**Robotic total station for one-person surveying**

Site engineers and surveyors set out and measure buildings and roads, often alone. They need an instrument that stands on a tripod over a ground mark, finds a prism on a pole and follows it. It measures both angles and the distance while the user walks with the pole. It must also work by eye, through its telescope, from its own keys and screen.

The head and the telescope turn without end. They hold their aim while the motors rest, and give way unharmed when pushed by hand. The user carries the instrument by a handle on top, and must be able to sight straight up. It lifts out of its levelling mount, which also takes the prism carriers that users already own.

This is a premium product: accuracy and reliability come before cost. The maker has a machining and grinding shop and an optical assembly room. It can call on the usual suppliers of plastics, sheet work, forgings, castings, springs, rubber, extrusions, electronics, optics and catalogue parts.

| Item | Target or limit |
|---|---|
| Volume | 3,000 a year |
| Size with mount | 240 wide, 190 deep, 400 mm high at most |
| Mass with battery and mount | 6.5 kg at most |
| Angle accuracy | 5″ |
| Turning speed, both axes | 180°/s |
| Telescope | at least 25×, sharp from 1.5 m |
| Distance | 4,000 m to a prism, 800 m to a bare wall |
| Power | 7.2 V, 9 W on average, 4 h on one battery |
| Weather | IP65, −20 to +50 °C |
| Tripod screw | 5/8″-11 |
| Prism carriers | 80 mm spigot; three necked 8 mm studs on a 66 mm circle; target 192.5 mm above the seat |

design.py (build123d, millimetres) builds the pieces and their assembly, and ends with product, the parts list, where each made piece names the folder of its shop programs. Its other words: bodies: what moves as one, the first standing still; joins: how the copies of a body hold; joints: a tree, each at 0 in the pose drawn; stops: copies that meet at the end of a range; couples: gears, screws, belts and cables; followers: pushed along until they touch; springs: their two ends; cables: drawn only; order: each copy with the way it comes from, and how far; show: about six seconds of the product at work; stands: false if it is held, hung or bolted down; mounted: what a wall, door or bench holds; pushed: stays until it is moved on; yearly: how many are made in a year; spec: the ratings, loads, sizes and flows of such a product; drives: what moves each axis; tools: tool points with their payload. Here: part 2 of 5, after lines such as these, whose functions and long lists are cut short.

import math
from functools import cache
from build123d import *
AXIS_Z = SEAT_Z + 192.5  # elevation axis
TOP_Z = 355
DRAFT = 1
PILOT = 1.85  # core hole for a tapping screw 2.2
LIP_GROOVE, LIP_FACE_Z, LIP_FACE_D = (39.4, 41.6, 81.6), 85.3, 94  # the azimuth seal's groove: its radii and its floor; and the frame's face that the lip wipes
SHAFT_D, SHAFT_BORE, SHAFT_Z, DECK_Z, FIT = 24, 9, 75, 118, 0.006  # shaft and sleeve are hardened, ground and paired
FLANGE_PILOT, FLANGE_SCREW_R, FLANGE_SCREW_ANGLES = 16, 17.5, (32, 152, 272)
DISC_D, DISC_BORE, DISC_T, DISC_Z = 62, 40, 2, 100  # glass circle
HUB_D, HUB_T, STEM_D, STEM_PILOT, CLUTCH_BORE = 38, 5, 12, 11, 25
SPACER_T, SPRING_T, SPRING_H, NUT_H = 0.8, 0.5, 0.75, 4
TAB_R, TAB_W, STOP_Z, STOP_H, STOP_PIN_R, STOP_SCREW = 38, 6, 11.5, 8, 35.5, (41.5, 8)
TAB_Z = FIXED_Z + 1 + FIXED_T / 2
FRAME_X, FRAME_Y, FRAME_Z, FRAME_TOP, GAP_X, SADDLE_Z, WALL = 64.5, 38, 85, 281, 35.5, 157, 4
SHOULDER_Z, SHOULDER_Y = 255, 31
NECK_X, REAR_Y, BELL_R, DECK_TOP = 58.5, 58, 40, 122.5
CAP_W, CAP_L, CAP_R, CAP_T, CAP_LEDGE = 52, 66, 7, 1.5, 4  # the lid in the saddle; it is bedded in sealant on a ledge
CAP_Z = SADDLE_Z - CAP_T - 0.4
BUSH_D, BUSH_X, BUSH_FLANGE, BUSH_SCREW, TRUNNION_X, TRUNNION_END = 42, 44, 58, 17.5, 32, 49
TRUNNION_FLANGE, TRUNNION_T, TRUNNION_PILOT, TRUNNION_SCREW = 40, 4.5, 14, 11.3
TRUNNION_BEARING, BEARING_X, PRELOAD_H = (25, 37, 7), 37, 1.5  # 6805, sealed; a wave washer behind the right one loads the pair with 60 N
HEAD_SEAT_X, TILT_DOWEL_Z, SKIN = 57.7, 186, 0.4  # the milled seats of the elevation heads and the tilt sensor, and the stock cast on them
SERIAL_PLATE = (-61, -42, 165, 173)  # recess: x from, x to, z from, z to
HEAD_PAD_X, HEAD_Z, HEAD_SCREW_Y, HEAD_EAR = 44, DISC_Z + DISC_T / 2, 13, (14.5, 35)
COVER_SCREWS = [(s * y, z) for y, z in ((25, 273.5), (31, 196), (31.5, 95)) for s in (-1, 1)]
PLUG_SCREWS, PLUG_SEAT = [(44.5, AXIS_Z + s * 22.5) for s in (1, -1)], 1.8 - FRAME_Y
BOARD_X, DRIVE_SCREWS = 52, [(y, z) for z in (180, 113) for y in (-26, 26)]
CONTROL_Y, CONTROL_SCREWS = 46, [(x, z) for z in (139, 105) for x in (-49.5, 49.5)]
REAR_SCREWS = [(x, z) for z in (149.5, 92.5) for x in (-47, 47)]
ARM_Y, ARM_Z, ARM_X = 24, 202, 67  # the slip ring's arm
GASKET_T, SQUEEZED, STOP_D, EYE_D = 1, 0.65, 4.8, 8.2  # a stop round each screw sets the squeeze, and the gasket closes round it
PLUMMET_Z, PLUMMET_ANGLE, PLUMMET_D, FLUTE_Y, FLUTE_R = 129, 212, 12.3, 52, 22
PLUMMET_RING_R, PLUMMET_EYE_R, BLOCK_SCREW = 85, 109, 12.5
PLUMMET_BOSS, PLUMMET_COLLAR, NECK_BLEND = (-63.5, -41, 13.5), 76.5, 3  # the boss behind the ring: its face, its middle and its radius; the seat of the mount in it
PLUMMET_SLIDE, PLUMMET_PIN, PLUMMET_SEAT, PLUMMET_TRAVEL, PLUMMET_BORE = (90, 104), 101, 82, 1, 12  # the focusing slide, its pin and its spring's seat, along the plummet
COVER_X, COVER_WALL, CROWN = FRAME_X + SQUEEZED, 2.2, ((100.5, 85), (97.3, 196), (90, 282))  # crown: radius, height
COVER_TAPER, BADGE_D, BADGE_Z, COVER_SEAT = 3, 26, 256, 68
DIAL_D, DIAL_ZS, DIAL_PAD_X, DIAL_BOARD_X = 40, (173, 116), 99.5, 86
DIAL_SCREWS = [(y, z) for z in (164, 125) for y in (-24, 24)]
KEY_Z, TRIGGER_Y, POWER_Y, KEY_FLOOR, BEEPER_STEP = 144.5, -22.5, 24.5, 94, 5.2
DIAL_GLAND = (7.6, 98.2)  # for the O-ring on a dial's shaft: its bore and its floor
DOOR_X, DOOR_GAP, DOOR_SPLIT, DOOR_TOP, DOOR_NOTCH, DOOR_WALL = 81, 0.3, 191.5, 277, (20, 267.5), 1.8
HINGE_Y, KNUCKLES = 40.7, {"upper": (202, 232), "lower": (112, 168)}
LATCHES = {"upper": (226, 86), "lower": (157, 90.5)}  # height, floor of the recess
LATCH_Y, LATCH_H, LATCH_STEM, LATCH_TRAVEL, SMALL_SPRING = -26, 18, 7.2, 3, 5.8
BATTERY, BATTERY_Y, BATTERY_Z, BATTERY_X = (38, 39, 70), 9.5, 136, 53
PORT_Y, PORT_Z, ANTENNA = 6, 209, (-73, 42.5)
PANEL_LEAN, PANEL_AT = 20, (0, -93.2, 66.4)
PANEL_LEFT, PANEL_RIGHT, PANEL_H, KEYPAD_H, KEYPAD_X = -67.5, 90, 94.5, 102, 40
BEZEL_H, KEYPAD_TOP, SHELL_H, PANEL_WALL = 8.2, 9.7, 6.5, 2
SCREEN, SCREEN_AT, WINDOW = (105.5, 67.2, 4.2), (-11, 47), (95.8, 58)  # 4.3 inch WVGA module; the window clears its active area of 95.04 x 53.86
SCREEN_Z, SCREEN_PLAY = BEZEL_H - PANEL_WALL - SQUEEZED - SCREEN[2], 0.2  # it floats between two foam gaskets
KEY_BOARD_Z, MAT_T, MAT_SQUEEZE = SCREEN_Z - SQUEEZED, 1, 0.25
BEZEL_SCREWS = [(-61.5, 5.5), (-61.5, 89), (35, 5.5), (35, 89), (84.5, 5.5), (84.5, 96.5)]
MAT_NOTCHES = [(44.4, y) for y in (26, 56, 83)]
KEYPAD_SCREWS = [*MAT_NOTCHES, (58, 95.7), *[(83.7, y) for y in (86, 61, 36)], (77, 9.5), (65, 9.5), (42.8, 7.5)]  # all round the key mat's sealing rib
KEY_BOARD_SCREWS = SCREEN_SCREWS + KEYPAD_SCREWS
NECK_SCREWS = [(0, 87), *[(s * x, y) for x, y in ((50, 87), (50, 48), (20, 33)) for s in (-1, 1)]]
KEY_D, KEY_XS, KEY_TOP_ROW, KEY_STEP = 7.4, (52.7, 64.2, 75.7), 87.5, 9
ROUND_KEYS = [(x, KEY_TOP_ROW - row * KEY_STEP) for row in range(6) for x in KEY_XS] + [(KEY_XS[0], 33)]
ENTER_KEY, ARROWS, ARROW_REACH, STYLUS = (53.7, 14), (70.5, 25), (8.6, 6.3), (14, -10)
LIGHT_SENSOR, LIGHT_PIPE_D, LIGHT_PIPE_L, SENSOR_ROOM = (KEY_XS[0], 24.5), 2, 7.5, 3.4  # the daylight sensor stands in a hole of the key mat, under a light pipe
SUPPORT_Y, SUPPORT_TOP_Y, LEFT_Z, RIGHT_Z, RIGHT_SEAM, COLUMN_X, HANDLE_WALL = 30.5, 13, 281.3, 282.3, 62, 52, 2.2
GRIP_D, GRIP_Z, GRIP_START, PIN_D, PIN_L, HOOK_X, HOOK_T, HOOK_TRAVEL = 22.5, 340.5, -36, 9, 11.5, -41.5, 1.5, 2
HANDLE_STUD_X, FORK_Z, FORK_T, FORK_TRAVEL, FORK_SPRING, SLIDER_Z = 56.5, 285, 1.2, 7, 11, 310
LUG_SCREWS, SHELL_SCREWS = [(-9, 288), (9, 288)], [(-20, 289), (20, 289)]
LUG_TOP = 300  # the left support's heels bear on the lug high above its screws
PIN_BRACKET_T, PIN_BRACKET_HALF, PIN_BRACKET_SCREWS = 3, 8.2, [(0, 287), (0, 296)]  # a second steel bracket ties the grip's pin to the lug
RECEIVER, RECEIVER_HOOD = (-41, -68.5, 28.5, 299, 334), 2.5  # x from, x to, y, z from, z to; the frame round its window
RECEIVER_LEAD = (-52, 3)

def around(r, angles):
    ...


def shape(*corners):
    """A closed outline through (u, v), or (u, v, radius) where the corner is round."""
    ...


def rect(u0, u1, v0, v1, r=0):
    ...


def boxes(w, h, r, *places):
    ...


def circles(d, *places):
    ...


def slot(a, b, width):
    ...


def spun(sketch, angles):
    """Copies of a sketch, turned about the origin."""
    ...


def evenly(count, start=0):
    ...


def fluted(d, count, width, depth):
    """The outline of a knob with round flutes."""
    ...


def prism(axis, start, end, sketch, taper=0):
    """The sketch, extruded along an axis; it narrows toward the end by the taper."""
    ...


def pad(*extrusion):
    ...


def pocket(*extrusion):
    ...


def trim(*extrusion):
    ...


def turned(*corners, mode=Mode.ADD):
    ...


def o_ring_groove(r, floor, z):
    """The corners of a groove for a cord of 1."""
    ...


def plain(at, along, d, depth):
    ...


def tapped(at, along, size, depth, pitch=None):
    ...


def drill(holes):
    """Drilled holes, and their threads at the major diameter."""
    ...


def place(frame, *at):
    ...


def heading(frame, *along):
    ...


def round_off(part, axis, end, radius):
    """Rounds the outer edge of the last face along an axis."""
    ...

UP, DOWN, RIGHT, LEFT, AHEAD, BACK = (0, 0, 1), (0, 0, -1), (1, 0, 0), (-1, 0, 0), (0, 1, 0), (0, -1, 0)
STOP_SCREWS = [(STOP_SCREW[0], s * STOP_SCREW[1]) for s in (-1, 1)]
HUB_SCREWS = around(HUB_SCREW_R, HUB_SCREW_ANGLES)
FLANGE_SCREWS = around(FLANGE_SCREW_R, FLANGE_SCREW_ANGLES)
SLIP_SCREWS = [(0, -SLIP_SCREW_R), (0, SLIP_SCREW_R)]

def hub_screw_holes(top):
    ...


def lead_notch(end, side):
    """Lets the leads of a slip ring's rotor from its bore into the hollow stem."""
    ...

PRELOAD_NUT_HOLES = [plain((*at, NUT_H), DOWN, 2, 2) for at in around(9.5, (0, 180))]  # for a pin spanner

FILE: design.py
def make_preload_nut():
    with BuildPart() as p:
        turned((STEM_D / 2, 0), (13, 0, 0.3), (13, NUT_H, 0.3), (STEM_D / 2, NUT_H))
        drill(PRELOAD_NUT_HOLES)
    return p.part


STOP_HOLDER_HOLES = [*[tapped((STOP_PIN_R, s * 13, TAB_Z - STOP_Z), (0, -s, 0), size, 11) for s, size in ((-1, 4), (1, 5))],
                     *[h for at in STOP_SCREWS for h in (plain((*at, STOP_H), DOWN, 2.9, STOP_H + 1.5), {**plain((*at, STOP_H), DOWN, 4.9, 2.7), "flat": True})]]


def stop_holder_outline():
    return shape((31.6, -13, 0.5), (43, -13, 1), (45.2, -9, 2), (45.2, 9, 2), (43, 13, 1), (31.6, 13, 0.5), (31.6, 3.8, 0.5), (40.6, 3.8, 2.8), (40.6, -3.8, 2.8), (31.6, -3.8, 0.5))


def make_stop_holder():
    with BuildPart() as p:
        pad("Z", 0, STOP_H, stop_holder_outline())
        drill(STOP_HOLDER_HOLES)
    return p.part


# Frame

PANEL = Location(PANEL_AT, (90 - PANEL_LEAN, 0, 0))
NECK_FACE = -SHELL_H - SQUEEZED  # in the panel's frame
PLUMMET = Rot(0, 0, PLUMMET_ANGLE) * Pos(0, 0, PLUMMET_Z) * Rot(0, 90, 0)  # its Z runs out to the eye


def side_outline(inset=0.0, fluted_for_plummet=False):
    """An upright, seen along the elevation axis."""
    y, low, top = FRAME_Y - inset, FRAME_Z + 0.7 + inset, FRAME_TOP - 0.5 - inset
    half = [(y, low, max(6 - inset, 4.5)), (y, SHOULDER_Z - inset * 0.13, 70), (SHOULDER_Y - inset * 0.77, top, max(5 - inset, 2.8))]
    outline = shape(*half, *[(-u, v, r) for u, v, r in half[::-1]])
    return outline - circles(2 * (FLUTE_R + inset), (-FLUTE_Y, PLUMMET_Z)) if fluted_for_plummet else outline


def both_ways(sketch, reach, taper=DRAFT):
    """Drafted to the front and to the back from the parting at y = 0."""
    return prism("Y", 0, -reach, sketch, taper) + prism("Y", 0, reach, sketch, taper)


def beyond_neck(offset=0.0):
    return PANEL * prism("Z", NECK_FACE + offset, 90, rect(-90, 90, -60, 160))


def neck_blend(s):
    """Fills the corner between the neck's flank and an upright's front; s is 1 on the right."""
    x, y, r = NECK_X + 0.7 - (FRAME_Y + NECK_BLEND) * math.tan(math.radians(DRAFT)) - 0.05, -FRAME_Y + 0.05, NECK_BLEND
    corner = rect(s * (x - 2), s * (x + r), y - r, y + 2) - circles(2 * r, (s * (x + r), y - r))
    return prism("Z", FRAME_Z + 6.5, SADDLE_Z - 6.5 if s > 0 else PLUMMET_Z - FLUTE_R + 4, corner)


def plummet_boss():
    """Rises from the neck's flank, and runs back into the upright."""
    x, y, r = PLUMMET_BOSS
    with BuildPart() as p:
        pad("X", x, 2 - NECK_X, shape((-27, PLUMMET_Z - r - 0.6), (y - r, PLUMMET_Z - r, r - 0.5), (y - r, PLUMMET_Z + r, r - 0.5), (-27, PLUMMET_Z + r + 0.6)), -20)
        round_off(p, Axis.X, 0, 1.5)
    return p.part.rotate(Axis((x, y, 0), UP), DRAFT)


@cache
def frame_skin():
    u = shape((-70, FRAME_Z), (70, FRAME_Z), (70, FRAME_TOP), (GAP_X, FRAME_TOP, 3), (GAP_X, SADDLE_Z, 4), (-GAP_X, SADDLE_Z, 4), (-GAP_X, FRAME_TOP, 3), (-70, FRAME_TOP))
    profile = shape((-FRAME_Y, 80), (FRAME_Y, 80), (FRAME_Y, SHOULDER_Z, 70), (SHOULDER_Y - 1.1, FRAME_TOP + 3.5), (1.1 - SHOULDER_Y, FRAME_TOP + 3.5), (-FRAME_Y, SHOULDER_Z, 70))
    with BuildPart() as p:
        add(both_ways(u, 45))
        trim("X", -80, 80, profile)
        fillet([e for f in p.faces() if abs(f.normal_at().Y) > 0.9 for e in f.edges() if e.center().Z > SADDLE_Z - 2 and abs(e.center().X) < 60 and
                (abs(e.center().X) < GAP_X + 2.5 and (e.length < 8 or abs(e.tangent_at().X) < 0.5 or e.center().Z < SADDLE_Z + 3) or e.center().Z > FRAME_TOP - 2)], 2.2)
        trim("X", -FRAME_X, FRAME_X, rect(-50, 50, 80, 290))
        pocket("X", -FRAME_X, -NECK_X + 1, circles(2 * FLUTE_R, (-FLUTE_Y, PLUMMET_Z)))
        neck = both_ways(rect(-NECK_X - 0.7, NECK_X + 0.7, FRAME_Z, SADDLE_Z, 6), 90)
        add((neck & prism("Z", 80, 170, rect(-70, 70, -90, REAR_Y))) - beyond_neck())
        add([neck_blend(s) for s in (-1, 1)] + [plummet_boss()])
    return p.part


def upright_room(s):
    """The room in an upright, open to its cover; s is 1 on the right."""
    return prism("X", s * FRAME_X, s * (GAP_X + WALL + 0.5), side_outline(WALL - 0.5, s < 0), 2)


@cache
def bell(inset=0.0):
    with BuildPart() as p:
        revolve(Plane.XZ * shape((0, FRAME_Z), (BELL_R + 4.3 - inset, FRAME_Z), (BELL_R + 3.3 - inset, DECK_TOP - 0.8 - inset, 5 - inset), (21, DECK_TOP - inset), (0, DECK_TOP - inset)), Axis.Z)
    return p.part


@cache
def bell_room():
    with BuildPart() as p:
        revolve(Plane.XZ * shape((0, FRAME_Z - 1), (BELL_R + 0.7, FRAME_Z - 1), (BELL_R - 0.2, DECK_Z + 0.2, 2), (24, DECK_Z + 0.2), (23.5, DECK_Z - 0.5), (0, DECK_Z - 0.5)), Axis.Z)
        pad("Z", DECK_Z - 1, DECK_TOP, circles(FLANGE_PILOT - 0.6), 2)
    return p.part


def bush_core(s):
    return prism("X", s * (BUSH_X + 1), s * (GAP_X - 1), circles(BUSH_D - 0.5, (0, AXIS_Z)), DRAFT)


def cap_outline(inset=0.0):
    return boxes(CAP_W - 2 * inset, CAP_L - 2 * inset, CAP_R - inset)


def cover_boss(y, z, width):
    """Runs from a cover's screw into the wall."""
    return slot((y, z), (y * 1.05, z + 1.4 * (z > AXIS_Z) - 3.2 * (z < DISC_Z)), width)


def neck_bosses():
    """Bosses for the panel's screws, in the frame's (x, z); each runs into the nearest wall."""
    places = [(x, place(PANEL, x, y, NECK_FACE - 3)[2]) for x, y in NECK_SCREWS]
    return [slot((x, z), (x * 1.08, z) if abs(x) > GAP_X else (x, FRAME_Z + 5.2 if z < PLUMMET_Z else SADDLE_Z - 5.2), 7.8) for x, z in places]


HEAD_BOSSES = [(y * HEAD_EAR[0], AXIS_Z + z * HEAD_EAR[1]) for z in (1, -1) for y in (-1, 1)]
FRAME_STOP_SCREWS = [(y, AXIS_Z - x) for x, y in STOP_SCREWS]
BUSH_SCREWS = [(y * BUSH_SCREW, z * BUSH_SCREW) for y in (-1, 1) for z in (-1, 1)]
BLOCK_SCREWS = around(BLOCK_SCREW, (PLUMMET_ANGLE - 90, PLUMMET_ANGLE + 90))
LUG_X, TILT_SCREWS = FRAME_X - 4, DRIVE_SCREWS[:2]
TILT_DOWELS = [(y, TILT_DOWEL_Z) for y, _ in TILT_SCREWS]
TILT_DOWEL_FIT, TILT_SLOT_RUN = 2.02, 0.3  # the tilt sensor's hole and slot for the dowels: their width, and the slot's run each way


@cache
def frame_casting():
    floor = GAP_X + WALL
    with BuildPart() as p:
        add(frame_skin())
        tunnel = rect(-NECK_X + WALL + 1, NECK_X - WALL - 1, FRAME_Z + WALL + 1.5, SADDLE_Z - WALL - 1.5, 4)
        add(both_ways(tunnel, 90, -0.8), mode=Mode.SUBTRACT)
        for x, z in CONTROL_SCREWS:
            pad("Y", 33, CONTROL_Y, slot((x, z), (x * 1.08, z), 6.2), 1.5)
        for x, z in REAR_SCREWS:
            pad("Y", 33, REAR_Y, slot((x, z), (x, z + math.copysign(1.4, z - PLUMMET_Z)), EYE_D + 0.6), DRAFT)
        for boss in neck_bosses():
            add(prism("Y", -25, -85, boss, DRAFT) - beyond_neck())
        for s in (-1, 1):
            add(upright_room(s), mode=Mode.SUBTRACT)
        add(bell())
        pad("Z", FRAME_Z, FRAME_Z + 2, circles(LIP_FACE_D - 1))
        for s in (-1, 1):
            pad("X", s * floor, s * (BUSH_X + 0.5), circles(BUSH_FLANGE, (0, AXIS_Z)), 2)
            pad("X", s * 36, s * HEAD_PAD_X, rect(-HEAD_SCREW_Y - 5, HEAD_SCREW_Y + 5, FRAME_Z + 2, HEAD_Z + 12, 2), 2)
            pad("X", s * 22, s * (floor + 1), rect(-31, 31, FRAME_Z + 3.4, FRAME_Z + 7.4), 2)
            for y, z in COVER_SCREWS:
                pad("X", s * (floor if z > SADDLE_Z else 22), s * FRAME_X, cover_boss(y, z, EYE_D + 0.6), DRAFT)
        for at in DRIVE_SCREWS:
            pad("X", floor if at[1] > SADDLE_Z else 30, BOARD_X, circles(7.4, at), 1.5)
        for screw, dowel in zip(TILT_SCREWS, TILT_DOWELS):
            pad("X", -floor, -BOARD_X - SKIN, slot(screw, dowel, 7.4), 1.5)
        pad("X", floor, TRUNNION_END + STOP_Z, circles(7, *FRAME_STOP_SCREWS), 1.5)
        for x, z in PLUG_SCREWS:
            pad("X", floor, x + 4.5, rect(1 - FRAME_Y, PLUG_SEAT + 5, z - 4.5, z + 4.5, 1.5), 1.5)
        pocket("Y", -FRAME_Y - 1, PLUG_SEAT, circles(6.4, *PLUG_SCREWS), 3)
        pad("X", floor, FRAME_X, rect(-4, 4, FRAME_TOP - 7.5, FRAME_TOP - 2, 2), DRAFT)  # under the handle's stud
        pad("X", -floor, -HEAD_SEAT_X - SKIN, circles(7.4, *HEAD_BOSSES), 1.5)
        pad("X", -floor, -ARM_X, circles(8, (ARM_Y, ARM_Z)), 1.5)
        pad("X", -floor, 2 - FRAME_X, slot((ARM_Y, ARM_Z), COVER_SCREWS[3], 5.5), DRAFT)  # a web ties that post to the cover's boss
        add(both_ways(rect(-FRAME_X - 1, 0.1 - LUG_X, FRAME_TOP - 2, LUG_TOP), 14) & prism("X", -FRAME_X, 0, rect(-14, 14, FRAME_TOP - 3, LUG_TOP + 1)))  # lug for the handle's left support
        add(bell_room(), mode=Mode.SUBTRACT)
        pocket("Z", SADDLE_Z + 1, CAP_Z, cap_outline(-0.4), 2)
        pocket("Z", SADDLE_Z, SADDLE_Z - 18, cap_outline(CAP_LEDGE), DRAFT)
        pocket("Y", -FRAME_Y, 0.5 - FRAME_Y, rect(*SERIAL_PLATE, 1.5))
        for s in (-1, 1):
            add(bush_core(s), mode=Mode.SUBTRACT)
            pocket("X", s * (HEAD_PAD_X + 1), s * 34, boxes(19.4, 15.4, 1, (0, HEAD_Z)), DRAFT)  # windows for the read heads
    return p.part


TILT_DOWEL_HOLES = [{**plain((-BOARD_X, *at), RIGHT, 2, 4.5), "reamed": True} for at in TILT_DOWELS]
FRAME_HOLES = [*[tapped((s * FRAME_X, *at), (-s, 0, 0), 2.5, 6.5) for s in (-1, 1) for at in COVER_SCREWS],
               *[tapped((s * BUSH_X, y, AXIS_Z + z), (-s, 0, 0), 3, 5) for s in (-1, 1) for y, z in BUSH_SCREWS],
               *[tapped((s * HEAD_PAD_X, y * HEAD_SCREW_Y, HEAD_Z), (-s, 0, 0), 2.5, 7.5) for s in (-1, 1) for y in (-1, 1)],
               *[tapped((BOARD_X, *at), LEFT, 2.5, 6) for at in DRIVE_SCREWS], *[tapped((-BOARD_X, *at), RIGHT, 2.5, 6) for at in TILT_SCREWS],
               *[tapped((TRUNNION_END + STOP_Z, *at), LEFT, 2.5, 6) for at in FRAME_STOP_SCREWS], *[tapped((-HEAD_SEAT_X, *at), RIGHT, 2.5, 6) for at in HEAD_BOSSES],
               tapped((-ARM_X, ARM_Y, ARM_Z), RIGHT, 2.5, 6),
               *[tapped((x, CONTROL_Y, z), BACK, 2.5, 6) for x, z in CONTROL_SCREWS], *[tapped((x, REAR_Y, z), BACK, 2.5, 6.5) for x, z in REAR_SCREWS],
               *[tapped(place(PANEL, *at, NECK_FACE), heading(PANEL, *DOWN), 3, 6.5) for at in NECK_SCREWS],
               *[plain((*at, DECK_TOP), DOWN, 3.4, 6) for at in FLANGE_SCREWS], *[tapped((*at, DECK_TOP), DOWN, 2.5, 5.5) for at in BLOCK_SCREWS],
               *[tapped((x, PLUG_SEAT, z), AHEAD, 3, 6) for x, z in PLUG_SCREWS],
               tapped((HANDLE_STUD_X, 0, FRAME_TOP), DOWN, 5, 9.5), *[plain((-FRAME_X, *at), RIGHT, 3.2, 5.5) for at in LUG_SCREWS],
               *[tapped((-FRAME_X, *at), RIGHT, 3, 4) for at in PIN_BRACKET_SCREWS],
               plain((*RECEIVER_LEAD, FRAME_TOP), DOWN, 4, 6),  # way for the receiver's cable
               plain(place(PLUMMET, 0, 0, 82), heading(PLUMMET, *DOWN), PLUMMET_D + 0.2, 34)]


def make_frame():
    with BuildPart() as p:
        add(frame_casting())
        pocket("X", -BUSH_X - 1, BUSH_X + 1, circles(BUSH_D, (0, AXIS_Z)))
        for s in (-1, 1):
            pocket("X", s * BUSH_X, s * (BUSH_X + 1), circles(BUSH_FLANGE + 1, (0, AXIS_Z)))
        pocket("Z", DECK_Z - 1, DECK_Z, circles(49))
        pocket("Z", DECK_Z, DECK_TOP, circles(FLANGE_PILOT))
        pocket("Z", FRAME_Z - 1, LIP_FACE_Z, circles(LIP_FACE_D))
        pocket("X", -HEAD_SEAT_X, -HEAD_SEAT_X - 1, circles(8, *HEAD_BOSSES))
        for screw, dowel in zip(TILT_SCREWS, TILT_DOWELS):
            pocket("X", -BOARD_X, -BOARD_X - 1, slot(screw, dowel, 8))
        add(PLUMMET * prism("Z", PLUMMET_COLLAR, PLUMMET_RING_R, circles(PLUMMET_THREAD + 1)), mode=Mode.SUBTRACT)
        drill(FRAME_HOLES + TILT_DOWEL_HOLES)
    return p.part


def make_saddle_cap():
    """Of aluminium like the frame, so that heat and frost don't work on its sealant."""
    with BuildPart() as p:
        pad("Z", 0, CAP_T, cap_outline())
    return p.part


TRUNNION_SCREWS = [(x * TRUNNION_SCREW, y * TRUNNION_SCREW) for x in (-1, 1) for y in (-1, 1)]
TRUNNION_L, JOURNAL_Z = TRUNNION_END - TRUNNION_X, BEARING_X - TRUNNION_X
TRUNNION_HOLES = [*[tapped((*at, TRUNNION_L), DOWN, 2.5, 7) for at in HUB_SCREWS],
                  *[h for at in TRUNNION_SCREWS for h in (plain((*at, TRUNNION_T), DOWN, 2.9, 6), {**plain((*at, TRUNNION_T), DOWN, 5, 2.6), "flat": True})]]


def make_trunnion():
    r, end = TRUNNION_BEARING[0] / 2 + 0.005, JOURNAL_Z + TRUNNION_BEARING[2] + 0.5  # the bearing is pressed on
    with BuildPart() as p:
        turned((SHAFT_BORE / 2, -2, 0.3), (TRUNNION_PILOT / 2 - 0.015, -2, 0.4), (TRUNNION_PILOT / 2 - 0.015, 0), (TRUNNION_FLANGE / 2, 0, 0.3), (TRUNNION_FLANGE / 2, TRUNNION_T, 0.3),
               (13.4, TRUNNION_T), (13.4, JOURNAL_Z), (r, JOURNAL_Z), (r, end), (SHAFT_D / 2, end + 1), (SHAFT_D / 2, TRUNNION_L, 0.5),
               (STEM_D / 2, TRUNNION_L, 0.3), (STEM_D / 2, TRUNNION_L - 2.5), (SHAFT_BORE / 2, TRUNNION_L - 2.5))
        drill(TRUNNION_HOLES)
    return p.part


TRUNNION_BUSH_HOLES = [plain((*at, 4), DOWN, 3.4, 5.5) for at in BUSH_SCREWS]


def make_trunnion_bush():
    """Houses a trunnion's bearing."""
    r, end = TRUNNION_BEARING[1] / 2, BEARING_X - BUSH_X
    shoulder = end + TRUNNION_BEARING[2] + PRELOAD_H
    with BuildPart() as p:
        turned((r, end, 0.4), (BUSH_D / 2 - 0.015, end, 0.5), (BUSH_D / 2 - 0.015, 0), (BUSH_FLANGE / 2, 0, 0.3), (BUSH_FLANGE / 2, 4, 0.3), (r - 2, 4, 0.4), (r - 2, shoulder), (r, shoulder))
        drill(TRUNNION_BUSH_HOLES)
    return p.part


def make_bearing_spacer():
    return make_ring(TRUNNION_BEARING[1] - 0.2, TRUNNION_BEARING[1] - 4, PRELOAD_H)


DISC_SEAT, DISC_HUB_H, DISC_HUB_END = 6, 9, ARM_X - TRUNNION_END - 0.5
DISC_HUB_HOLES = hub_screw_holes(DISC_HUB_H)


def make_disc_hub():
    r, end = STEM_PILOT / 2 - 0.1, DISC_HUB_END
    with BuildPart() as p:
        turned((4.25, -1.5), (STEM_D / 2 - 0.015, -1.5, 0.3), (STEM_D / 2 - 0.015, 0), (16, 0, 0.3), (16, 3), (23.5, 3, 0.3), (23.5, DISC_SEAT), (DISC_BORE / 2 - 0.02, DISC_SEAT),
               (DISC_BORE / 2 - 0.02, DISC_HUB_H, 0.4), (6.2, DISC_HUB_H), (6.2, DISC_HUB_H + 2), (r, DISC_HUB_H + 2), (r, end, 0.3), (4.25, end))
        lead_notch(end, 1)
        drill(DISC_HUB_HOLES)
    return p.part


def make_slip_ring_arm():
    foot = (ARM_Y, ARM_Z - AXIS_Z)
    with BuildPart() as p:
        pad("Z", 0, 1, circles(28) + slot((0, 0), foot, 8) - circles(13) - circles(2.4, *SLIP_SCREWS) - circles(2.9, foot))
    return p.part


BLOCK_H, BLOCK_FOOT = PLUMMET_Z - DECK_TOP, (2.5, 7.5)  # the feet: thickness, and where they start
PLUMMET_PRISM, PRISM_SEAT = 6.9, rect(-12, 6.2, -3.5, 3.5, 2.8)
PRISM_BLOCK_HOLES = [*[plain((0, s * BLOCK_SCREW, 2.5), DOWN, 2.9, 4) for s in (-1, 1)], {**plain((14, 0, BLOCK_H), LEFT, 10.1, 8.5), "flat": True}]

def prism_block_outline():
    y = BLOCK_SCREW + 3.5
    half = [(-4, 2.8), (-4, y, 3), (4, y, 3), (4, 7.5, 2.8), (14, 7.5), (14, 0)]
    return shape(*half[:-1], *[(c[0], -c[1], *c[2:]) for c in half[-2::-1]], (6.2, -2.8, 2.75), (6.2, 2.8, 2.75))


def make_prism_block():
    """Its X points at the plummet's eyepiece; the prism lies on two ledges over the hollow shaft, and the wires pass behind it."""
    with BuildPart() as p:
        pad("Z", 0, 13, prism_block_outline())
        pocket("Z", BLOCK_FOOT[0], 13, boxes(20, 12, 0, *[(0, s * (BLOCK_FOOT[1] + 6)) for s in (-1, 1)]))
        pocket("Z", BLOCK_H - PLUMMET_PRISM / 2, 13, PRISM_SEAT)
        drill(PRISM_BLOCK_HOLES)
    return p.part


# The plummet's reticle stands still in the mount. The ring moves the objective's slide by its pin, and the spring, which bears beside the pin, keeps the slide to one side of its bore.
PLUMMET_THREAD, PLUMMET_TUBE, PLUMMET_LENS, PLUMMET_COIL = 20, (7, 65), 94.2, (11, 0.7)
PLUMMET_SLOT = slot((0, PLUMMET_PIN - PLUMMET_TRAVEL), (0, PLUMMET_PIN + PLUMMET_TRAVEL), 2.1)
PLUMMET_NECK, PLUMMET_SEALS, RING_MOUTH = 15, (87.5, 105.2), 5.5  # the ring runs on an O-ring at each end, and so shuts in the thread and the pin's slot
PLUMMET_THREAD_Z = (PLUMMET_RING_R + RING_MOUTH, PLUMMET_RING_R + 12)


def make_plummet_tube():
    with BuildPart() as p:
        pad("Z", *PLUMMET_TUBE, circles(10) - circles(8))
    return p.part


def make_plummet_mount():
    r, collar, window, (start, end) = PLUMMET_D / 2 + 0.05, PLUMMET_COLLAR, PLUMMET_TUBE[1] + 1, PLUMMET_THREAD_Z
    land, neck = PLUMMET_THREAD / 2, PLUMMET_NECK / 2
    with BuildPart() as p:
        turned((5.05, 56), (r, 56, 0.2), (r, collar), (land, collar, 0.5), *o_ring_groove(land, land - 0.6, PLUMMET_SEALS[0]), (land, start - 1.6), (9.2, start - 1.6), (9.2, start), (land, start), (land, end, 0.6),
               (neck, end), *o_ring_groove(neck, neck - 0.6, PLUMMET_SEALS[1]), (neck, PLUMMET_EYE_R, 0.3),
               (PLUMMET_BORE / 2, PLUMMET_EYE_R, 0.3), (PLUMMET_BORE / 2, PLUMMET_SEAT), (4, PLUMMET_SEAT), (4, window), (5.05, window))
        pocket("X", 4, 9, PLUMMET_SLOT)
    return p.part


PLUMMET_SLIDE_HOLES = [{**plain((PLUMMET_BORE / 2, 0, PLUMMET_PIN), LEFT, 2, 4), "reamed": True}]


def make_plummet_slide():
    r, (start, end) = PLUMMET_BORE / 2 - 0.015, PLUMMET_SLIDE
    with BuildPart() as p:
        turned((4.03, start), (r, start, 0.3), (r, end, 0.3), (3.3, end), (3.3, PLUMMET_LENS), (4.03, PLUMMET_LENS))
        drill(PLUMMET_SLIDE_HOLES)
    return p.part


def make_plummet_spring():
    return make_spring(*PLUMMET_COIL, PLUMMET_SLIDE[0] - PLUMMET_SEAT)


RING_BAND, RING_SHOULDER, RING_NECK = (7.5, 14), PLUMMET_PIN + 1 - PLUMMET_RING_R, PLUMMET_EYE_R - PLUMMET_TRAVEL - PLUMMET_RING_R
PLUMMET_RING_HOLES = [tapped((0, 0, RING_MOUTH), UP, PLUMMET_THREAD, 8.5, 1) | {"depth": RING_SHOULDER - RING_MOUTH, "flat": True}]
SEAL_PLAY, SEAL_DRAFT, SHOULDER_STOCK = 0.45, 0.6, 0.3  # the ring's two bores over the mount, their draft, and the stock moulded on its shoulder
SEAL_LEAD_IN, SEAL_LEAD_ANGLE, SEAL_EDGE_R = 1, 20, 0.3  # each bore takes its greased O-ring over a lead-in with rounded edges (ISO 3601-2)


def seal_bore(d, start, end, stock=0):
    """A bore that slides over an O-ring, with its lead-in; the stock is cut off its mouth later."""
    knee, taper = start + stock + SEAL_LEAD_IN, math.tan(math.radians(SEAL_DRAFT))
    r = (d + SEAL_PLAY) / 2 - (knee - start) * taper
    mouth = r + (knee - start) * math.tan(math.radians(SEAL_LEAD_ANGLE))
    revolve(Plane.XZ * shape((0, start - 1), (mouth + 0.5, start - 1), (mouth + 0.5, start), (mouth, start, SEAL_EDGE_R), (r, knee, SEAL_EDGE_R), (r - (end - knee) * taper, end), (0, end)), Axis.Z, mode=Mode.SUBTRACT)


@cache
def plummet_ring_moulding():
    start, end = RING_BAND
    with BuildPart() as p:
        pad("Z", start, end, fluted(33, 20, 3.2, 0.8), 0.8)
        turned((0, start), (17, start, 0.8), (17, end, 1.6), (0, end), mode=Mode.INTERSECT)
        pad("Z", end, RING_NECK, circles(24), DRAFT)
        pad("Z", start, 0, circles(24), DRAFT)
        pocket("Z", start, end - 2, circles(28) - circles(24), DRAFT)
        seal_bore(PLUMMET_THREAD, 0, RING_MOUTH)
        pocket("Z", 0, RING_SHOULDER - SHOULDER_STOCK, circles(PLUMMET_THREAD - 1.2), 0.6)
        seal_bore(PLUMMET_NECK, RING_SHOULDER - SHOULDER_STOCK, RING_NECK, SHOULDER_STOCK)
        pocket("Z", RING_NECK, RING_SHOULDER + 2, circles(20.6) - circles(18.2), DRAFT)
    return p.part


def make_plummet_ring():
    with BuildPart() as p:
        add(plummet_ring_moulding())
        drill(PLUMMET_RING_HOLES)
    return p.part


# Side covers, doors and dials

@cache
def crown(inset=0.0):
    """The covers' outer faces lie on one barrel about the azimuth axis."""
    with BuildPart() as p:
        loft([Plane.XY.offset(z) * circles(2 * (r - inset)) for r, z in CROWN])
    return p.part.rotate(Axis.Z, 90)


@cache
def cover_skin(s, inset=0.0):
    with BuildPart() as p:
        pad("X", s * COVER_X, s * 103, side_outline(inset), COVER_TAPER)
        add(crown(inset), mode=Mode.INTERSECT)
        if not inset:
            round_off(p, Axis.X, -(s > 0), 2.6)
        if s < 0:
            pocket("X", -COVER_X, -103, circles(2 * (FLUTE_R + inset), (-FLUTE_Y, PLUMMET_Z)), -DRAFT)
    return p.part


def engrave(s, sketch, depth):
    """Sinks a sketch into the crown by an even depth."""
    add(prism("X", s * 80, s * 103, sketch) - crown(depth), mode=Mode.SUBTRACT)


def badge_and_height_mark(s):
    engrave(s, circles(BADGE_D, (0, BADGE_Z)), 0.4)
    engrave(s, circles(2, (0, AXIS_Z)) + boxes(6, 0.8, 0, (-6, AXIS_Z), (6, AXIS_Z)), 0.3)


def cover_screw_seats(s, within):
    """Tubes from the crown down to the frame's bosses."""
    for y, z in COVER_SCREWS:
        add(prism("X", s * 103, s * COVER_X, rect(y - math.copysign(4.9, y), 2 * y, z - 4.9, z + (14 if z > AXIS_Z else 4.9), 4.6), 0.7) & within)
    pad("X", s * COVER_X, s * FRAME_X, circles(STOP_D, *COVER_SCREWS))
    pocket("X", s * 103, s * COVER_SEAT, circles(6.2, *COVER_SCREWS), 0.6)
    pocket("X", s * FRAME_X, s * COVER_SEAT, circles(2.9, *COVER_SCREWS))


DIALS = [(0, z) for z in DIAL_ZS]
KEY_TRIGGER, KEY_POWER = slot((TRIGGER_Y, KEY_Z - 3), (TRIGGER_Y, KEY_Z + 3), 14), circles(8, (POWER_Y, KEY_Z))


def key_dishes(grow):
    return slot((TRIGGER_Y, KEY_Z - 3), (TRIGGER_Y, KEY_Z + 3), 20 + 2 * grow) + slot((POWER_Y, KEY_Z - 3), (POWER_Y, KEY_Z + 3), 16 + 2 * grow)


@cache
def right_cover_room(inset):
    with BuildPart() as p:
        add(cover_skin(1, inset))
        pad("X", 90, DIAL_PAD_X - inset, slot(*DIALS, DIAL_D + 7 - 2 * inset), 8)
        pocket("X", 103, DIAL_PAD_X - inset, circles(DIAL_D + 3 + 2 * inset, DIALS[1]))
        pocket("X", 103, KEY_FLOOR - inset, key_dishes(inset + 1.5), 15)
    return p.part


def make_right_cover():
    with BuildPart() as p:
        add(right_cover_room(0))
        add(right_cover_room(COVER_WALL), mode=Mode.SUBTRACT)
        cover_screw_seats(1, cover_skin(1, 1))
        for at in DIAL_SCREWS:
            add(prism("X", 98, DIAL_BOARD_X, circles(5, at), 0.6) & cover_skin(1, 1))
        pocket("X", DIAL_BOARD_X, DIAL_BOARD_X + 6, circles(PILOT, *DIAL_SCREWS), 0.6)
        pad("X", DIAL_PAD_X - 1, DIAL_BOARD_X + 6.6, circles(11.6, *DIALS), 0.6)
        pocket("X", DIAL_BOARD_X + 6.6, DIAL_GLAND[1] - 0.7, circles(7.4, *DIALS), 0.6)
        pocket("X", DIAL_PAD_X, DIAL_GLAND[1], circles(DIAL_GLAND[0], *DIALS))
        pocket("X", DIAL_PAD_X, DIAL_BOARD_X, circles(6.3, *DIALS))
        pocket("X", KEY_FLOOR, KEY_FLOOR - 3, KEY_TRIGGER + KEY_POWER)
        badge_and_height_mark(1)
        pocket("X", DIAL_PAD_X + 1, DIAL_PAD_X - 0.5, boxes(2.4, 4.6, 1.1, (0, KEY_Z - BEEPER_STEP), (0, KEY_Z + BEEPER_STEP)))
        pocket("X", DIAL_PAD_X + 1, DIAL_PAD_X - COVER_WALL, boxes(2.4, 4.6, 1.1, (0, KEY_Z)))  # of the beeper's three slots the middle one is open
    return p.part


def make_dial():
    with BuildPart() as p:
        pad("Z", 0, 11.5, fluted(DIAL_D, 30, 3, 0.7), 2)
        with BuildSketch(Plane.XZ):
            with BuildLine():
                Polyline((0, 0), (20.5, 0), (20.5, 4.5))
                ThreePointArc((20.5, 4.5), (17.6, 8.6), (12.5, 9.8))
                Line((12.5, 9.8), (12, 9.4))
                ThreePointArc((12, 9.4), (7, 10.3), (1.5, 10.7))
                Polyline((1.5, 10.7), (0, 10.7), (0, 0))
            make_face()
        revolve(axis=Axis.Z, mode=Mode.INTERSECT)
        add(prism("Z", 3, 11, spun(rect(13, 21, -1, 1), evenly(30, 6)), -1) - dial_core(), mode=Mode.SUBTRACT)  # the flutes run on over the shoulder
        turned((4.8, 0), (17, 0), (16.6, 4.5), (13, 7), (5, 8), mode=Mode.SUBTRACT)
        pocket("Z", 0, 7.2, circles(6.04) - rect(-3, 3, 1.52, 4), 0.6)
    return p.part


@cache
def dial_core():
    with BuildPart() as p:
        turned((0, 0), (19.3, 0), (19.1, 5.2), (16.8, 8.2), (12.6, 9.2), (12.6, 12), (0, 12))
    return p.part


def make_dial_ring():
    """It shuts the gland of the shaft's O-ring."""
    with BuildPart() as p:
        pad("Z", 0, 1, circles(DIAL_D + 1.5) - circles(6.4))
    return p.part


def side_key(outline, flange, hollow, height):
    """A rubber key in a side cover; z = 0 is the inside of the cover."""
    with BuildPart() as p:
        pad("Z", 0, height, outline)
        round_off(p, Axis.Z, -1, 2)
        pad("Z", -1, 0, flange)
        pocket("Z", -1, height - 1.8, hollow - circles(3), 2)
        pocket("Z", -1, -0.6, circles(4))  # the post stands on its switch
    return p.part


def make_trigger_key():
    return side_key(slot((0, -3), (0, 3), 14.5), slot((0, -3), (0, 3), 16.4), slot((0, -3), (0, 3), 11), 6.5)


def make_power_key():
    return side_key(circles(8.35), circles(10.4), circles(5.6), 3.8)


def door_zone(gap, swing=0.0):
    """What the two doors take of the left cover."""
    y, z = DOOR_NOTCH
    return shape((-45, 80), (45, 80), (45, z - gap), (y - gap - swing, z - gap, 3), (y - gap - swing, DOOR_TOP - gap, 2), (gap - y, DOOR_TOP - gap, 2), (gap - y, z - gap, 3), (-45, z - gap))


def catch_x(door):
    return LATCHES[door][1] - 5


BATTERY_AT, CONTACTS_AT, CONTACTS_SUNK = (BATTERY_Y, BATTERY_Z), (BATTERY_Y, BATTERY_Z + 24), 2


def round_battery(gap, at=(0, 0)):
    return boxes(BATTERY[1] + 2 * gap, BATTERY[2] + 2 * gap, 5 + gap, at)


@cache
def left_cover_room(inset):
    z = LATCHES["lower"][0]
    with BuildPart() as p:
        add(cover_skin(-1, inset))
        pocket("X", inset - DOOR_X, -103, door_zone(-inset) if not inset else rect(-45, 45, 80, 285), -0.6)
        pad("X", -76, inset - catch_x("lower"), rect(-33.7 + inset * 0.6, -13.2 - inset, z - 7.5 + inset * 0.6, z + 7.5 - inset * 0.6, 1.5), 0.6)
    return p.part


def hinge_lugs():
    return [span for low, high in KNUCKLES.values() for span in ((low - 5.2, low - 0.2), (high + 0.2, high + 5.2))]


ANTENNA_LEAD = (-68.6, 30.6, FRAME_TOP - 14.7), (-0.6, 0.8, 0)  # the way for the antenna's cable
LEFT_COVER_HOLES = [*[plain((-DOOR_X - DOOR_GAP, HINGE_Y, low), UP, 2, 6) for low, high in sorted(hinge_lugs())[:2]],
                    *[plain((-DOOR_X - DOOR_GAP, HINGE_Y, high), DOWN, 2, 6) for low, high in sorted(hinge_lugs())[:1:-1]],
                    plain((*ANTENNA, FRAME_TOP - 0.8), DOWN, 5, 11), plain(*ANTENNA_LEAD, 4, 8)]


def antenna_cores():
    """Hollow the antenna's bracket, and leave two shelves for its stud."""
    y, z = ANTENNA[1] + 3.3, FRAME_TOP - 2.7
    return prism("X", -COVER_X, ANTENNA[0] - 3.8, shape((32, z), (y, z), (y, z - 5), (33.4, z - 5)) + shape((34, z - 7.2), (y, z - 7.2), (y, z - 14.8, 5), (39.3, z - 26), (37.7, z - 26), (37.4, z - 22)), DRAFT)


@cache
def left_cover_moulding():
    w, h = BATTERY[1:]
    lug = shape((-COVER_X, FRAME_Y - 1.5), (-COVER_X, HINGE_Y + 2.7), (-DOOR_X - 2.8, HINGE_Y + 2.4, 2.4), (-DOOR_X - 2.8, HINGE_Y - 2.3, 2.2), (-DOOR_X + 1, HINGE_Y - 2.4), (-DOOR_X + 1, FRAME_Y - 1.5))
    with BuildPart() as p:
        add(left_cover_room(0))
        add(left_cover_room(COVER_WALL), mode=Mode.SUBTRACT)
        cover_screw_seats(-1, left_cover_room(0) & cover_skin(-1, 1))
        pad("X", 1 - DOOR_X, 2 - BATTERY_X, boxes(w + 5, h + 5, 7, BATTERY_AT), 0.6)
        pocket("X", -DOOR_X - 6, -BATTERY_X, boxes(w + 1.1, h + 1.1, 5.2, BATTERY_AT), 0.6)
        pad("X", 1 - BATTERY_X, CONTACTS_SUNK + 2 - BATTERY_X, boxes(29.6, 19.6, 4, CONTACTS_AT), DRAFT)
        pocket("X", -BATTERY_X, CONTACTS_SUNK - BATTERY_X, boxes(25.6, 15.6, 2, CONTACTS_AT), DRAFT)
        pocket("X", -BATTERY_X, CONTACTS_SUNK + 3 - BATTERY_X, boxes(18.1, 8.1, 0.5, CONTACTS_AT))  # for the battery's contacts
        pocket("X", -DOOR_X, 3 - DOOR_X, boxes(17.1, 22.1, 0.5, (PORT_Y, PORT_Z)))
        for door, (z, floor) in LATCHES.items():
            pocket("X", -catch_x(door), 3 - catch_x(door), rect(LATCH_Y - 4.6, -15.4, z - 4.8, z + 4.8, 0.5))
            pocket("Z", z - 4.3, z + 4.3, shape((-catch_x(door), LATCH_Y - 6), (-catch_x(door), LATCH_Y - 4.6), (1.7 - catch_x(door), LATCH_Y - 4.6)))  # leads the bolt in
        for low, high in hinge_lugs():
            add(prism("Z", low - 1, high + 1, lug) & prism("X", -COVER_X, -90, rect(30, 50, low - 0.15, high + 0.15), 0.6))
        add(prism("X", -COVER_X, ANTENNA[0] - 6, shape((30, FRAME_TOP - 0.5), (ANTENNA[1] + 5.5, FRAME_TOP - 0.5, 1.5), (ANTENNA[1] + 5.5, FRAME_TOP - 18, 8), (36.5, FRAME_TOP - 38), (30, FRAME_TOP - 38)), DRAFT)
            - cover_skin(-1, 1))  # carries the antenna
        add(antenna_cores(), mode=Mode.SUBTRACT)
    return p.part


def make_left_cover():
    with BuildPart() as p:
        add(left_cover_moulding())
        drill(LEFT_COVER_HOLES)
    return p.part


def door_span(door):
    return (DOOR_SPLIT + DOOR_GAP / 2, 285) if door == "upper" else (80, DOOR_SPLIT - DOOR_GAP / 2)


def door_holes(door):
    low, high = KNUCKLES[door]
    return [plain((-DOOR_X - DOOR_GAP, HINGE_Y, z), along, 2.1, 8.5) for z, along in ((low, UP), (high, DOWN))]


def latch_recess(door, grow=0.0):
    z = LATCHES[door][0]
    return rect(-45, -17 + grow, z - LATCH_H / 2 - 0.35 - grow, z + LATCH_H / 2 + 0.35 + grow, 1.5 + grow)


@cache
def door_room(door, inset):
    low, high = door_span(door)
    with BuildPart() as p:
        add(cover_skin(-1, inset))
        trim("X", -DOOR_X - DOOR_GAP, -103, door_zone(DOOR_GAP + inset, 1.2) & rect(-46, 46, low + inset, high - inset), 0.6)
        pocket("X", -103, inset - LATCHES[door][1], latch_recess(door, inset), 0.6)
    return p.part


@cache
def door_moulding(door):
    (z, floor), x = LATCHES[door], -DOOR_X - DOOR_GAP
    with BuildPart() as p:
        add(door_room(door, 0))
        add(door_room(door, DOOR_WALL), mode=Mode.SUBTRACT)
        pad("X", 1 - floor, LATCH_STEM - 0.15 - floor, rect(LATCH_Y - 4, -16.7, z - 4.2, z + 4.2, 1), 0.6)  # guides the latch
        pad("X", LATCH_STEM - 0.15 - floor, LATCH_STEM + 0.9 - floor, boxes(10, 1.1, 0, (LATCH_Y + 2.5, z - 3.55), (LATCH_Y + 2.5, z + 3.55)), 2)  # cheeks keep the bolt square
        pocket("X", LATCH_STEM - floor, -floor, slot((LATCH_Y, z), (LATCH_Y + LATCH_TRAVEL, z), 5.3), 0.6)
        pocket("X", LATCH_STEM - floor, 2.5 - floor, rect(LATCH_Y, LATCH_Y + 2.5 + SMALL_SPRING, z - 1.7, z + 1.7), 0.6)
        pad("Z", *KNUCKLES[door], circles(4.8, (x, HINGE_Y)) + shape((x, FRAME_Y - 1.6), (x, HINGE_Y), (x - 2.4, HINGE_Y), (x - 2.6, FRAME_Y - 1.6)))
        if door == "upper":
            badge_and_height_mark(-1)
        else:
            for at in (BATTERY_Z - 18, BATTERY_Z + 18):  # ribs hold the battery down
                add(prism("X", -100, -BATTERY_X - BATTERY[0] - 0.1, boxes(24, 1.4, 0, (BATTERY_Y - 4, at)), 0.6) & crown(1))
            add(prism("X", -DOOR_X - SQUEEZED, -100, round_battery(2.7, BATTERY_AT) - round_battery(1.3, BATTERY_AT), -0.6) & crown(1))  # a closed rib seals on the well's gasket
    return p.part


def door(which):
    with BuildPart() as p:
        add(door_moulding(which))
        drill(door_holes(which))
    return p.part


def make_upper_door():
    return door("upper")


def make_lower_door():
    return door("lower")


def make_latch():
    """Its Z points out of the door and its X to the back."""
    with BuildPart() as p:
        pad("Z", 0, 3.6, rect(-10.5, 5.6, -LATCH_H / 2, LATCH_H / 2, 1.5), 2)
        pad("Z", 3.6, 4.6, rect(-8.7, -6.5, -7.5, 7.5, 0.6), 8)  # thumb rib
        pocket("Z", 3.6, 3.2, shape((-1, 0), (-5, -2.2), (-5, 2.2)))
        pocket("Z", 0, 1.6, rect(-8.7, -4.2, -7, 7, 1) + boxes(7, 2.6, 0.6, (0.2, -5.7), (0.2, 5.7)), 2)
        pad("Z", 0, -LATCH_STEM, circles(5))
        pocket("Z", -LATCH_STEM, -0.6, circles(PILOT))
    return p.part


def make_latch_bolt():
    with BuildPart() as p:
        pad("Z", 0, 1, rect(-5.75, 6.2, -2.8, 2.8, 1) - circles(2.4))
    return p.part


def make_catch_cup():
    """Bonded behind a catch's window, which it seals."""
    with BuildPart() as p:
        pad("Z", 0, 4.6, boxes(19.2, 15.4, 1.8), 2)
        pocket("Z", 0, 3.4, boxes(16.8, 13, 0.8), 2)
    return p.part


def make_battery_gasket():
    """The battery presses it round the contacts."""
    with BuildPart() as p:
        pad("Z", 0, 3 * GASKET_T, boxes(25, 15, 2) - boxes(18.6, 8.6, 0.5))
    return p.part


def make_door_gasket():
    """Bonded round the mouth of the battery's well"""
    with BuildPart() as p:
        pad("Z", 0, GASKET_T, round_battery(3.1) - round_battery(0.65))
    return p.part


SMALL_COIL, FORK_COIL = (3, 0.3), (4, 0.35)  # outside and wire


def make_spring(outer, wire, length):
    with BuildPart() as p:
        pad("Z", 0, length, circles(outer) - circles(outer - 2 * wire))
    return p.part


def make_latch_spring():
    return make_spring(*SMALL_COIL, SMALL_SPRING)


def make_fork_spring():
    return make_spring(*FORK_COIL, FORK_SPRING)


def gasket(outer, inner, screws, eyes=None):
    with BuildPart() as p:
        pad("Z", 0, GASKET_T, ((outer - inner + (eyes or circles(EYE_D, *screws))) & outer) - circles(STOP_D + 0.2, *screws))
    return p.part


def side_gasket(fluted_for_plummet):
    eyes = [cover_boss(y, z, EYE_D) for y, z in COVER_SCREWS]
    return gasket(side_outline(0, fluted_for_plummet), side_outline(3.05, fluted_for_plummet), COVER_SCREWS, eyes)


def make_right_gasket():
    return side_gasket(False)


def make_left_gasket():
    return side_gasket(True)


def rear_outline(inset):
    return rect(inset + 0.3 - NECK_X, NECK_X - 0.3 - inset, FRAME_Z + 1 + inset, SADDLE_Z - 1 - inset, max(5 - inset, 2))


def make_rear_gasket():
    return gasket(rear_outline(0), rear_outline(3.05), REAR_SCREWS)


def make_rear_cover():
    y = REAR_Y + SQUEEZED
    with BuildPart() as p:
        pad("Y", y, y + 6, rear_outline(0), 3)
        round_off(p, Axis.Y, -1, 2.5)
        pocket("Y", y, y + 3.8, rear_outline(COVER_WALL + 0.4) - boxes(9, 11, 4, *[(x, z + math.copysign(1.5, z - PLUMMET_Z)) for x, z in REAR_SCREWS]), 3)
        pad("Y", y, REAR_Y, circles(STOP_D, *REAR_SCREWS))
        pocket("Y", y + 6, REAR_Y + 3, circles(5.8, *REAR_SCREWS), 2)
        pocket("Y", REAR_Y, y + 6, circles(2.9, *REAR_SCREWS))
    return p.part


# Panel

def panel_outline(inset=0.0):
    r = max(5.5 - inset, 1.5)
    return shape((PANEL_LEFT + inset, inset, r), (PANEL_RIGHT - inset, inset, r), (PANEL_RIGHT - inset, KEYPAD_H - inset, r), (KEYPAD_X + 1 + inset * 0.8, KEYPAD_H - inset, r),
                 (KEYPAD_X - 3 + inset * 0.6, PANEL_H - inset, 3.5), (PANEL_LEFT + inset, PANEL_H - inset, r))


def arrow_key(reach, grow):
    """Points along X, and narrows toward the middle of the four."""
    near, far, r = reach - 2.7 - grow, reach + 2.7 + grow, 1.6 + grow
    return shape((near, -3.5 - 0.7 * grow, r), (far, -5.7 - 1.5 * grow, r), (far, 5.7 + 1.5 * grow, r), (near, 3.5 + 0.7 * grow, r))


def key_outlines(grow):
    a, b = ARROW_REACH
    return (circles(KEY_D + 2 * grow, *ROUND_KEYS) + boxes(10.5 + 2 * grow, 11.5 + 2 * grow, 3 + grow, ENTER_KEY)
            + Pos(*ARROWS) * (spun(arrow_key(a, grow), (0, 180)) + spun(arrow_key(b, grow), (90, 270))))


KEYS = [*ROUND_KEYS, ENTER_KEY, *[(ARROWS[0], ARROWS[1] + s * ARROW_REACH[1]) for s in (-1, 1)], *[(ARROWS[0] + s * ARROW_REACH[0], ARROWS[1]) for s in (-1, 1)]]


def mat_outline(inset=0.0):
    return shape((45.5 + inset, 5.5 + inset, 2), (62 - inset, 5.5 + inset, 2), (62 - inset, 12.5 + inset), (84.5 - inset, 12.5 + inset, 2), (84.5 - inset, 33 - inset, 2), (81 - inset, 33 - inset),
                 (81 - inset, 93 - inset, 2), (45.5 + inset, 93 - inset, 2)) - circles(5.1 + 2 * inset, *MAT_NOTCHES)


@cache
def bezel_room(inset):
    with BuildPart() as p:
        pad("Z", SQUEEZED, KEYPAD_TOP - inset, panel_outline(inset), 2)
        if not inset:
            round_off(p, Axis.Z, -1, 3.2)
        pocket("Y", -5, 110, shape((-80, BEZEL_H - inset), (KEYPAD_X - 1.5 + inset, BEZEL_H - inset), (KEYPAD_X + 2 + inset, 11), (-80, 11)))
    return p.part


def make_bezel():
    rib, ceiling = KEY_BOARD_Z + MAT_T - MAT_SQUEEZE, BEZEL_H - PANEL_WALL
    with BuildPart() as p:
        add(bezel_room(0))
        add(bezel_room(PANEL_WALL), mode=Mode.SUBTRACT)
        add(prism("Z", KEYPAD_TOP, SQUEEZED, circles(8, *BEZEL_SCREWS) + boxes(5, 5, 0, *[(x + math.copysign(2, x) * (abs(x) > KEYPAD_X), y + math.copysign(2, y - 50)) for x, y in BEZEL_SCREWS]), DRAFT) & bezel_room(1))
        pad("Z", SQUEEZED, 0, circles(STOP_D, *BEZEL_SCREWS))
        for at in KEY_BOARD_SCREWS:
            pad("Z", (BEZEL_H if at[0] < KEYPAD_X else KEYPAD_TOP) - 1.5, KEY_BOARD_Z, circles(4.8, at), DRAFT)
        pad("Z", KEYPAD_TOP - 1.5, rib, mat_outline(0.15) - mat_outline(1.35), 0.6)  # a closed rib seals on the key mat,
        pad("Z", KEYPAD_TOP - 1.5, rib, circles(SENSOR_ROOM + 2.6, LIGHT_SENSOR), 0.6)  # and a tube round the light sensor
        pad("Z", KEYPAD_TOP - 1.5, KEY_BOARD_Z + MAT_T + 0.2, circles(6, *MAT_NOTCHES) + circles(6.8, *KEYPAD_SCREWS[len(MAT_NOTCHES):]), DRAFT)
        pad("Z", ceiling + 0.5, SCREEN_Z + 1, boxes(2.6, 1.4, 0, *[(PANEL_LEFT + 2.4, SCREEN_AT[1] + s * 20) for s in (-1, 1)]), DRAFT)  # these ribs and the bosses centre the screen
        pocket("Z", KEY_BOARD_Z, ceiling, boxes(SCREEN[0] + 2 * SCREEN_PLAY + 0.1, SCREEN[1] + 2 * SCREEN_PLAY + 0.1, 0, SCREEN_AT), 0.6)
        pocket("Z", KEY_BOARD_Z, KEY_BOARD_Z + 4.9, circles(PILOT, *KEY_BOARD_SCREWS), 0.6)
        pocket("Z", KEYPAD_TOP, 4.2, circles(5.3, *BEZEL_SCREWS), DRAFT)
        pocket("Z", 0, 4.2, circles(2.9, *BEZEL_SCREWS))
        pocket("Z", ceiling, BEZEL_H, boxes(*WINDOW, 1.2, SCREEN_AT), -4)
        pocket("Z", KEYPAD_TOP, KEYPAD_TOP - PANEL_WALL, key_outlines(0.2))
        pocket("Z", KEYPAD_TOP, rib, circles(LIGHT_PIPE_D + 0.2, LIGHT_SENSOR), 0.6)
        pocket("Z", rib, KEYPAD_TOP - LIGHT_PIPE_L, circles(SENSOR_ROOM, LIGHT_SENSOR), DRAFT)
        pocket("Z", KEYPAD_TOP, KEYPAD_TOP - 0.5, boxes(21, 17, 4, ARROWS) - boxes(5, 4, 1, ARROWS))  # a dish round the arrow keys
    return p.part


def make_key_mat():
    top = KEYPAD_TOP + 1.8
    with BuildPart() as p:
        pad("Z", KEY_BOARD_Z + MAT_T, top, key_outlines(0))
        fillet(p.edges().group_by(Axis.Z)[-1], 0.8)
        pad("Z", KEY_BOARD_Z, KEY_BOARD_Z + MAT_T, mat_outline() - circles(SENSOR_ROOM, LIGHT_SENSOR))
        pocket("Z", KEY_BOARD_Z, KEY_BOARD_Z + 0.45, key_outlines(1.2) & mat_outline(1.3))  # each key hangs in a web 0.55 thick
        pocket("Z", KEY_BOARD_Z, KEY_BOARD_Z + 1.9, circles(5.4, *KEYS[:20]) + boxes(5.4, 4, 0.8, *KEYS[20:22]) + boxes(4, 5.4, 0.8, *KEYS[22:]))  # 0.2 over the switches, which stand 1.6 high on 0.1 of solder and close in 0.15
    return p.part


def stylus_room():
    return prism("X", PANEL_RIGHT - 1.5, PANEL_RIGHT - 27, circles(4.5, STYLUS), 0.6)


def visor():
    """Rises behind the screen to the frame's saddle."""
    return prism("X", -NECK_X, NECK_X, shape((PANEL_H - 4, -0.5), (PANEL_H - 0.3, -0.5), (PANEL_H + 4.3, -5.5), (PANEL_H + 4.3, -SHELL_H), (PANEL_H - 4, -SHELL_H)))


def make_back_shell():
    with BuildPart() as p:
        pad("Z", 0, -SHELL_H, panel_outline(), 3)
        round_off(p, Axis.Z, 0, 3)
        add(visor())
        pad("Z", -SHELL_H, 0, shape((KEYPAD_X - 6, PANEL_H - 1.5), (KEYPAD_X - 6, PANEL_H + 0.3), (KEYPAD_X - 3.9, PANEL_H + 1), (KEYPAD_X - 1.3, PANEL_H + 4.5), (KEYPAD_X + 3, PANEL_H + 4.5), (KEYPAD_X + 3, PANEL_H - 1.5)), DRAFT)
        pocket("Z", 0, PANEL_WALL - SHELL_H, panel_outline(PANEL_WALL) - boxes(8.4, 8.4, 3.5, *[(x + math.copysign(0.6, x), y + math.copysign(0.6, y - 50)) for x, y in BEZEL_SCREWS]), 3)
        pocket("Z", 0, -4.8, circles(3.5, *BEZEL_SCREWS), 0.6)  # for heat-set inserts
        sleeve = prism("X", NECK_X, PANEL_RIGHT, shape((STYLUS[0] - 4.4, -5), (STYLUS[0] + 4.4, -5), (STYLUS[0] + 4, STYLUS[1] - 4, 3.8), (STYLUS[0] - 4, STYLUS[1] - 4, 3.8)))  # of the stylus
        add(sleeve & prism("Z", -5, -15, rect(NECK_X + 1.4, PANEL_RIGHT - 1.5, 0, 30), 0.6))
        add(stylus_room(), mode=Mode.SUBTRACT)
        pad("Z", -SHELL_H, NECK_FACE, circles(6.4, *NECK_SCREWS))
        pocket("Z", -SHELL_H + PANEL_WALL, NECK_FACE, circles(3.4, *NECK_SCREWS) + rect(-20, 30, 45, 72, 4))
    return p.part


def make_panel_gasket():
    with BuildPart() as p:
        pad("Z", 0, GASKET_T, rect(-57.8, 57.8, 23.8, 97.8, 5) - rect(-54.6, 54.6, 27.2, 94.6, 2))
    return p.part


def make_screen_gasket():
    with BuildPart() as p:
        pad("Z", 0, GASKET_T, boxes(SCREEN[0] - 0.4, SCREEN[1] - 0.4, 1) - boxes(WINDOW[0] + 2, WINDOW[1] + 2, 1))
    return p.part


def make_bezel_gasket():
    return gasket(panel_outline(0.1), panel_outline(PANEL_WALL + 0.3), BEZEL_SCREWS, circles(EYE_D - 0.4, *BEZEL_SCREWS))


def make_stylus():
    with BuildPart() as p:
        turned((0, -25), (0.6, -25), (2.05, -19), (2.27, 0), (3.5, 0), (3.5, 2), (5, 2), (5, 4.5, 0.8), (0, 4.5))
    return p.part


# Handle

def support_outline(base, inset=0.0):
    """A support, seen along the grip."""
    y, top = SUPPORT_Y - inset * 1.28, SUPPORT_TOP_Y - inset * 0.79
    return shape((-y, base + inset, max(2.5 - inset, 1.5)), (y, base + inset, max(2.5 - inset, 1.5)), (top, TOP_Z - inset, 11.5 - inset), (-top, TOP_Z - inset, 11.5 - inset))


def receiver_box(inset):
    return rect(5, RECEIVER[2] - inset, RECEIVER[3] + inset, RECEIVER[4] - inset, 4.5 - inset)


@cache
def support_bulge(inset):
    """The outer half of a support, from its seam at x = 0."""
    drop = 12
    spread = drop * (SUPPORT_Y - SUPPORT_TOP_Y) / (TOP_Z - RIGHT_Z)
    y, top = SUPPORT_Y + spread - 0.5 - inset * 1.03, SUPPORT_TOP_Y - inset * 0.79
    with BuildPart() as bulge:
        revolve(Plane.XZ * shape((0, 262), (41 - inset, 262), (36.2 - inset, 298, 200), (26 - inset, 341 - inset * 0.4, 22 - inset), (10 - inset, 360 - inset * 0.6), (0, 360 - inset * 0.6)), Axis.Z)
    with BuildPart() as p:
        pad("X", 0, 33, shape((-y, RIGHT_Z - drop), (y, RIGHT_Z - drop), (top, TOP_Z - inset, 11.5 - inset), (-top, TOP_Z - inset, 11.5 - inset)), 10)
        add(Pos(-11, 0, 0) * bulge.part.rotate(Axis.Z, 90), mode=Mode.INTERSECT)
        trim("X", 0, 40, rect(-60, 60, LEFT_Z, 380), 0.6)
        if not inset:
            fillet([e for e in p.edges() if e.geom_type not in (GeomType.LINE, GeomType.CIRCLE) and e.center().Z > LEFT_Z + 1 and e.center().X > 1], 2.5)
    return p.part


@cache
def outer_support_room(s, inset):
    with BuildPart() as p:
        if s > 0:
            add(Pos(RIGHT_SEAM, 0, 0) * support_bulge(inset))
            trim("X", RIGHT_SEAM, 100, rect(-60, 60, RIGHT_Z, 380), 0.6)
        else:
            add(Pos(-FRAME_X, 0, 0) * support_bulge(inset).rotate(Axis.Z, 180))
            pad("X", -FRAME_X, RECEIVER[1] + inset * 0.8, receiver_box(inset), 3)
    return p.part


def outer_support(s):
    with BuildPart() as p:
        add(outer_support_room(s, 0))
        add(outer_support_room(s, HANDLE_WALL), mode=Mode.SUBTRACT)
    return p.part


def hook_spring_room():
    return prism("X", HOOK_X - 1.7, HOOK_X + 1.7, rect(4, 8, GRIP_Z - 1.8, GRIP_Z + 1.8))
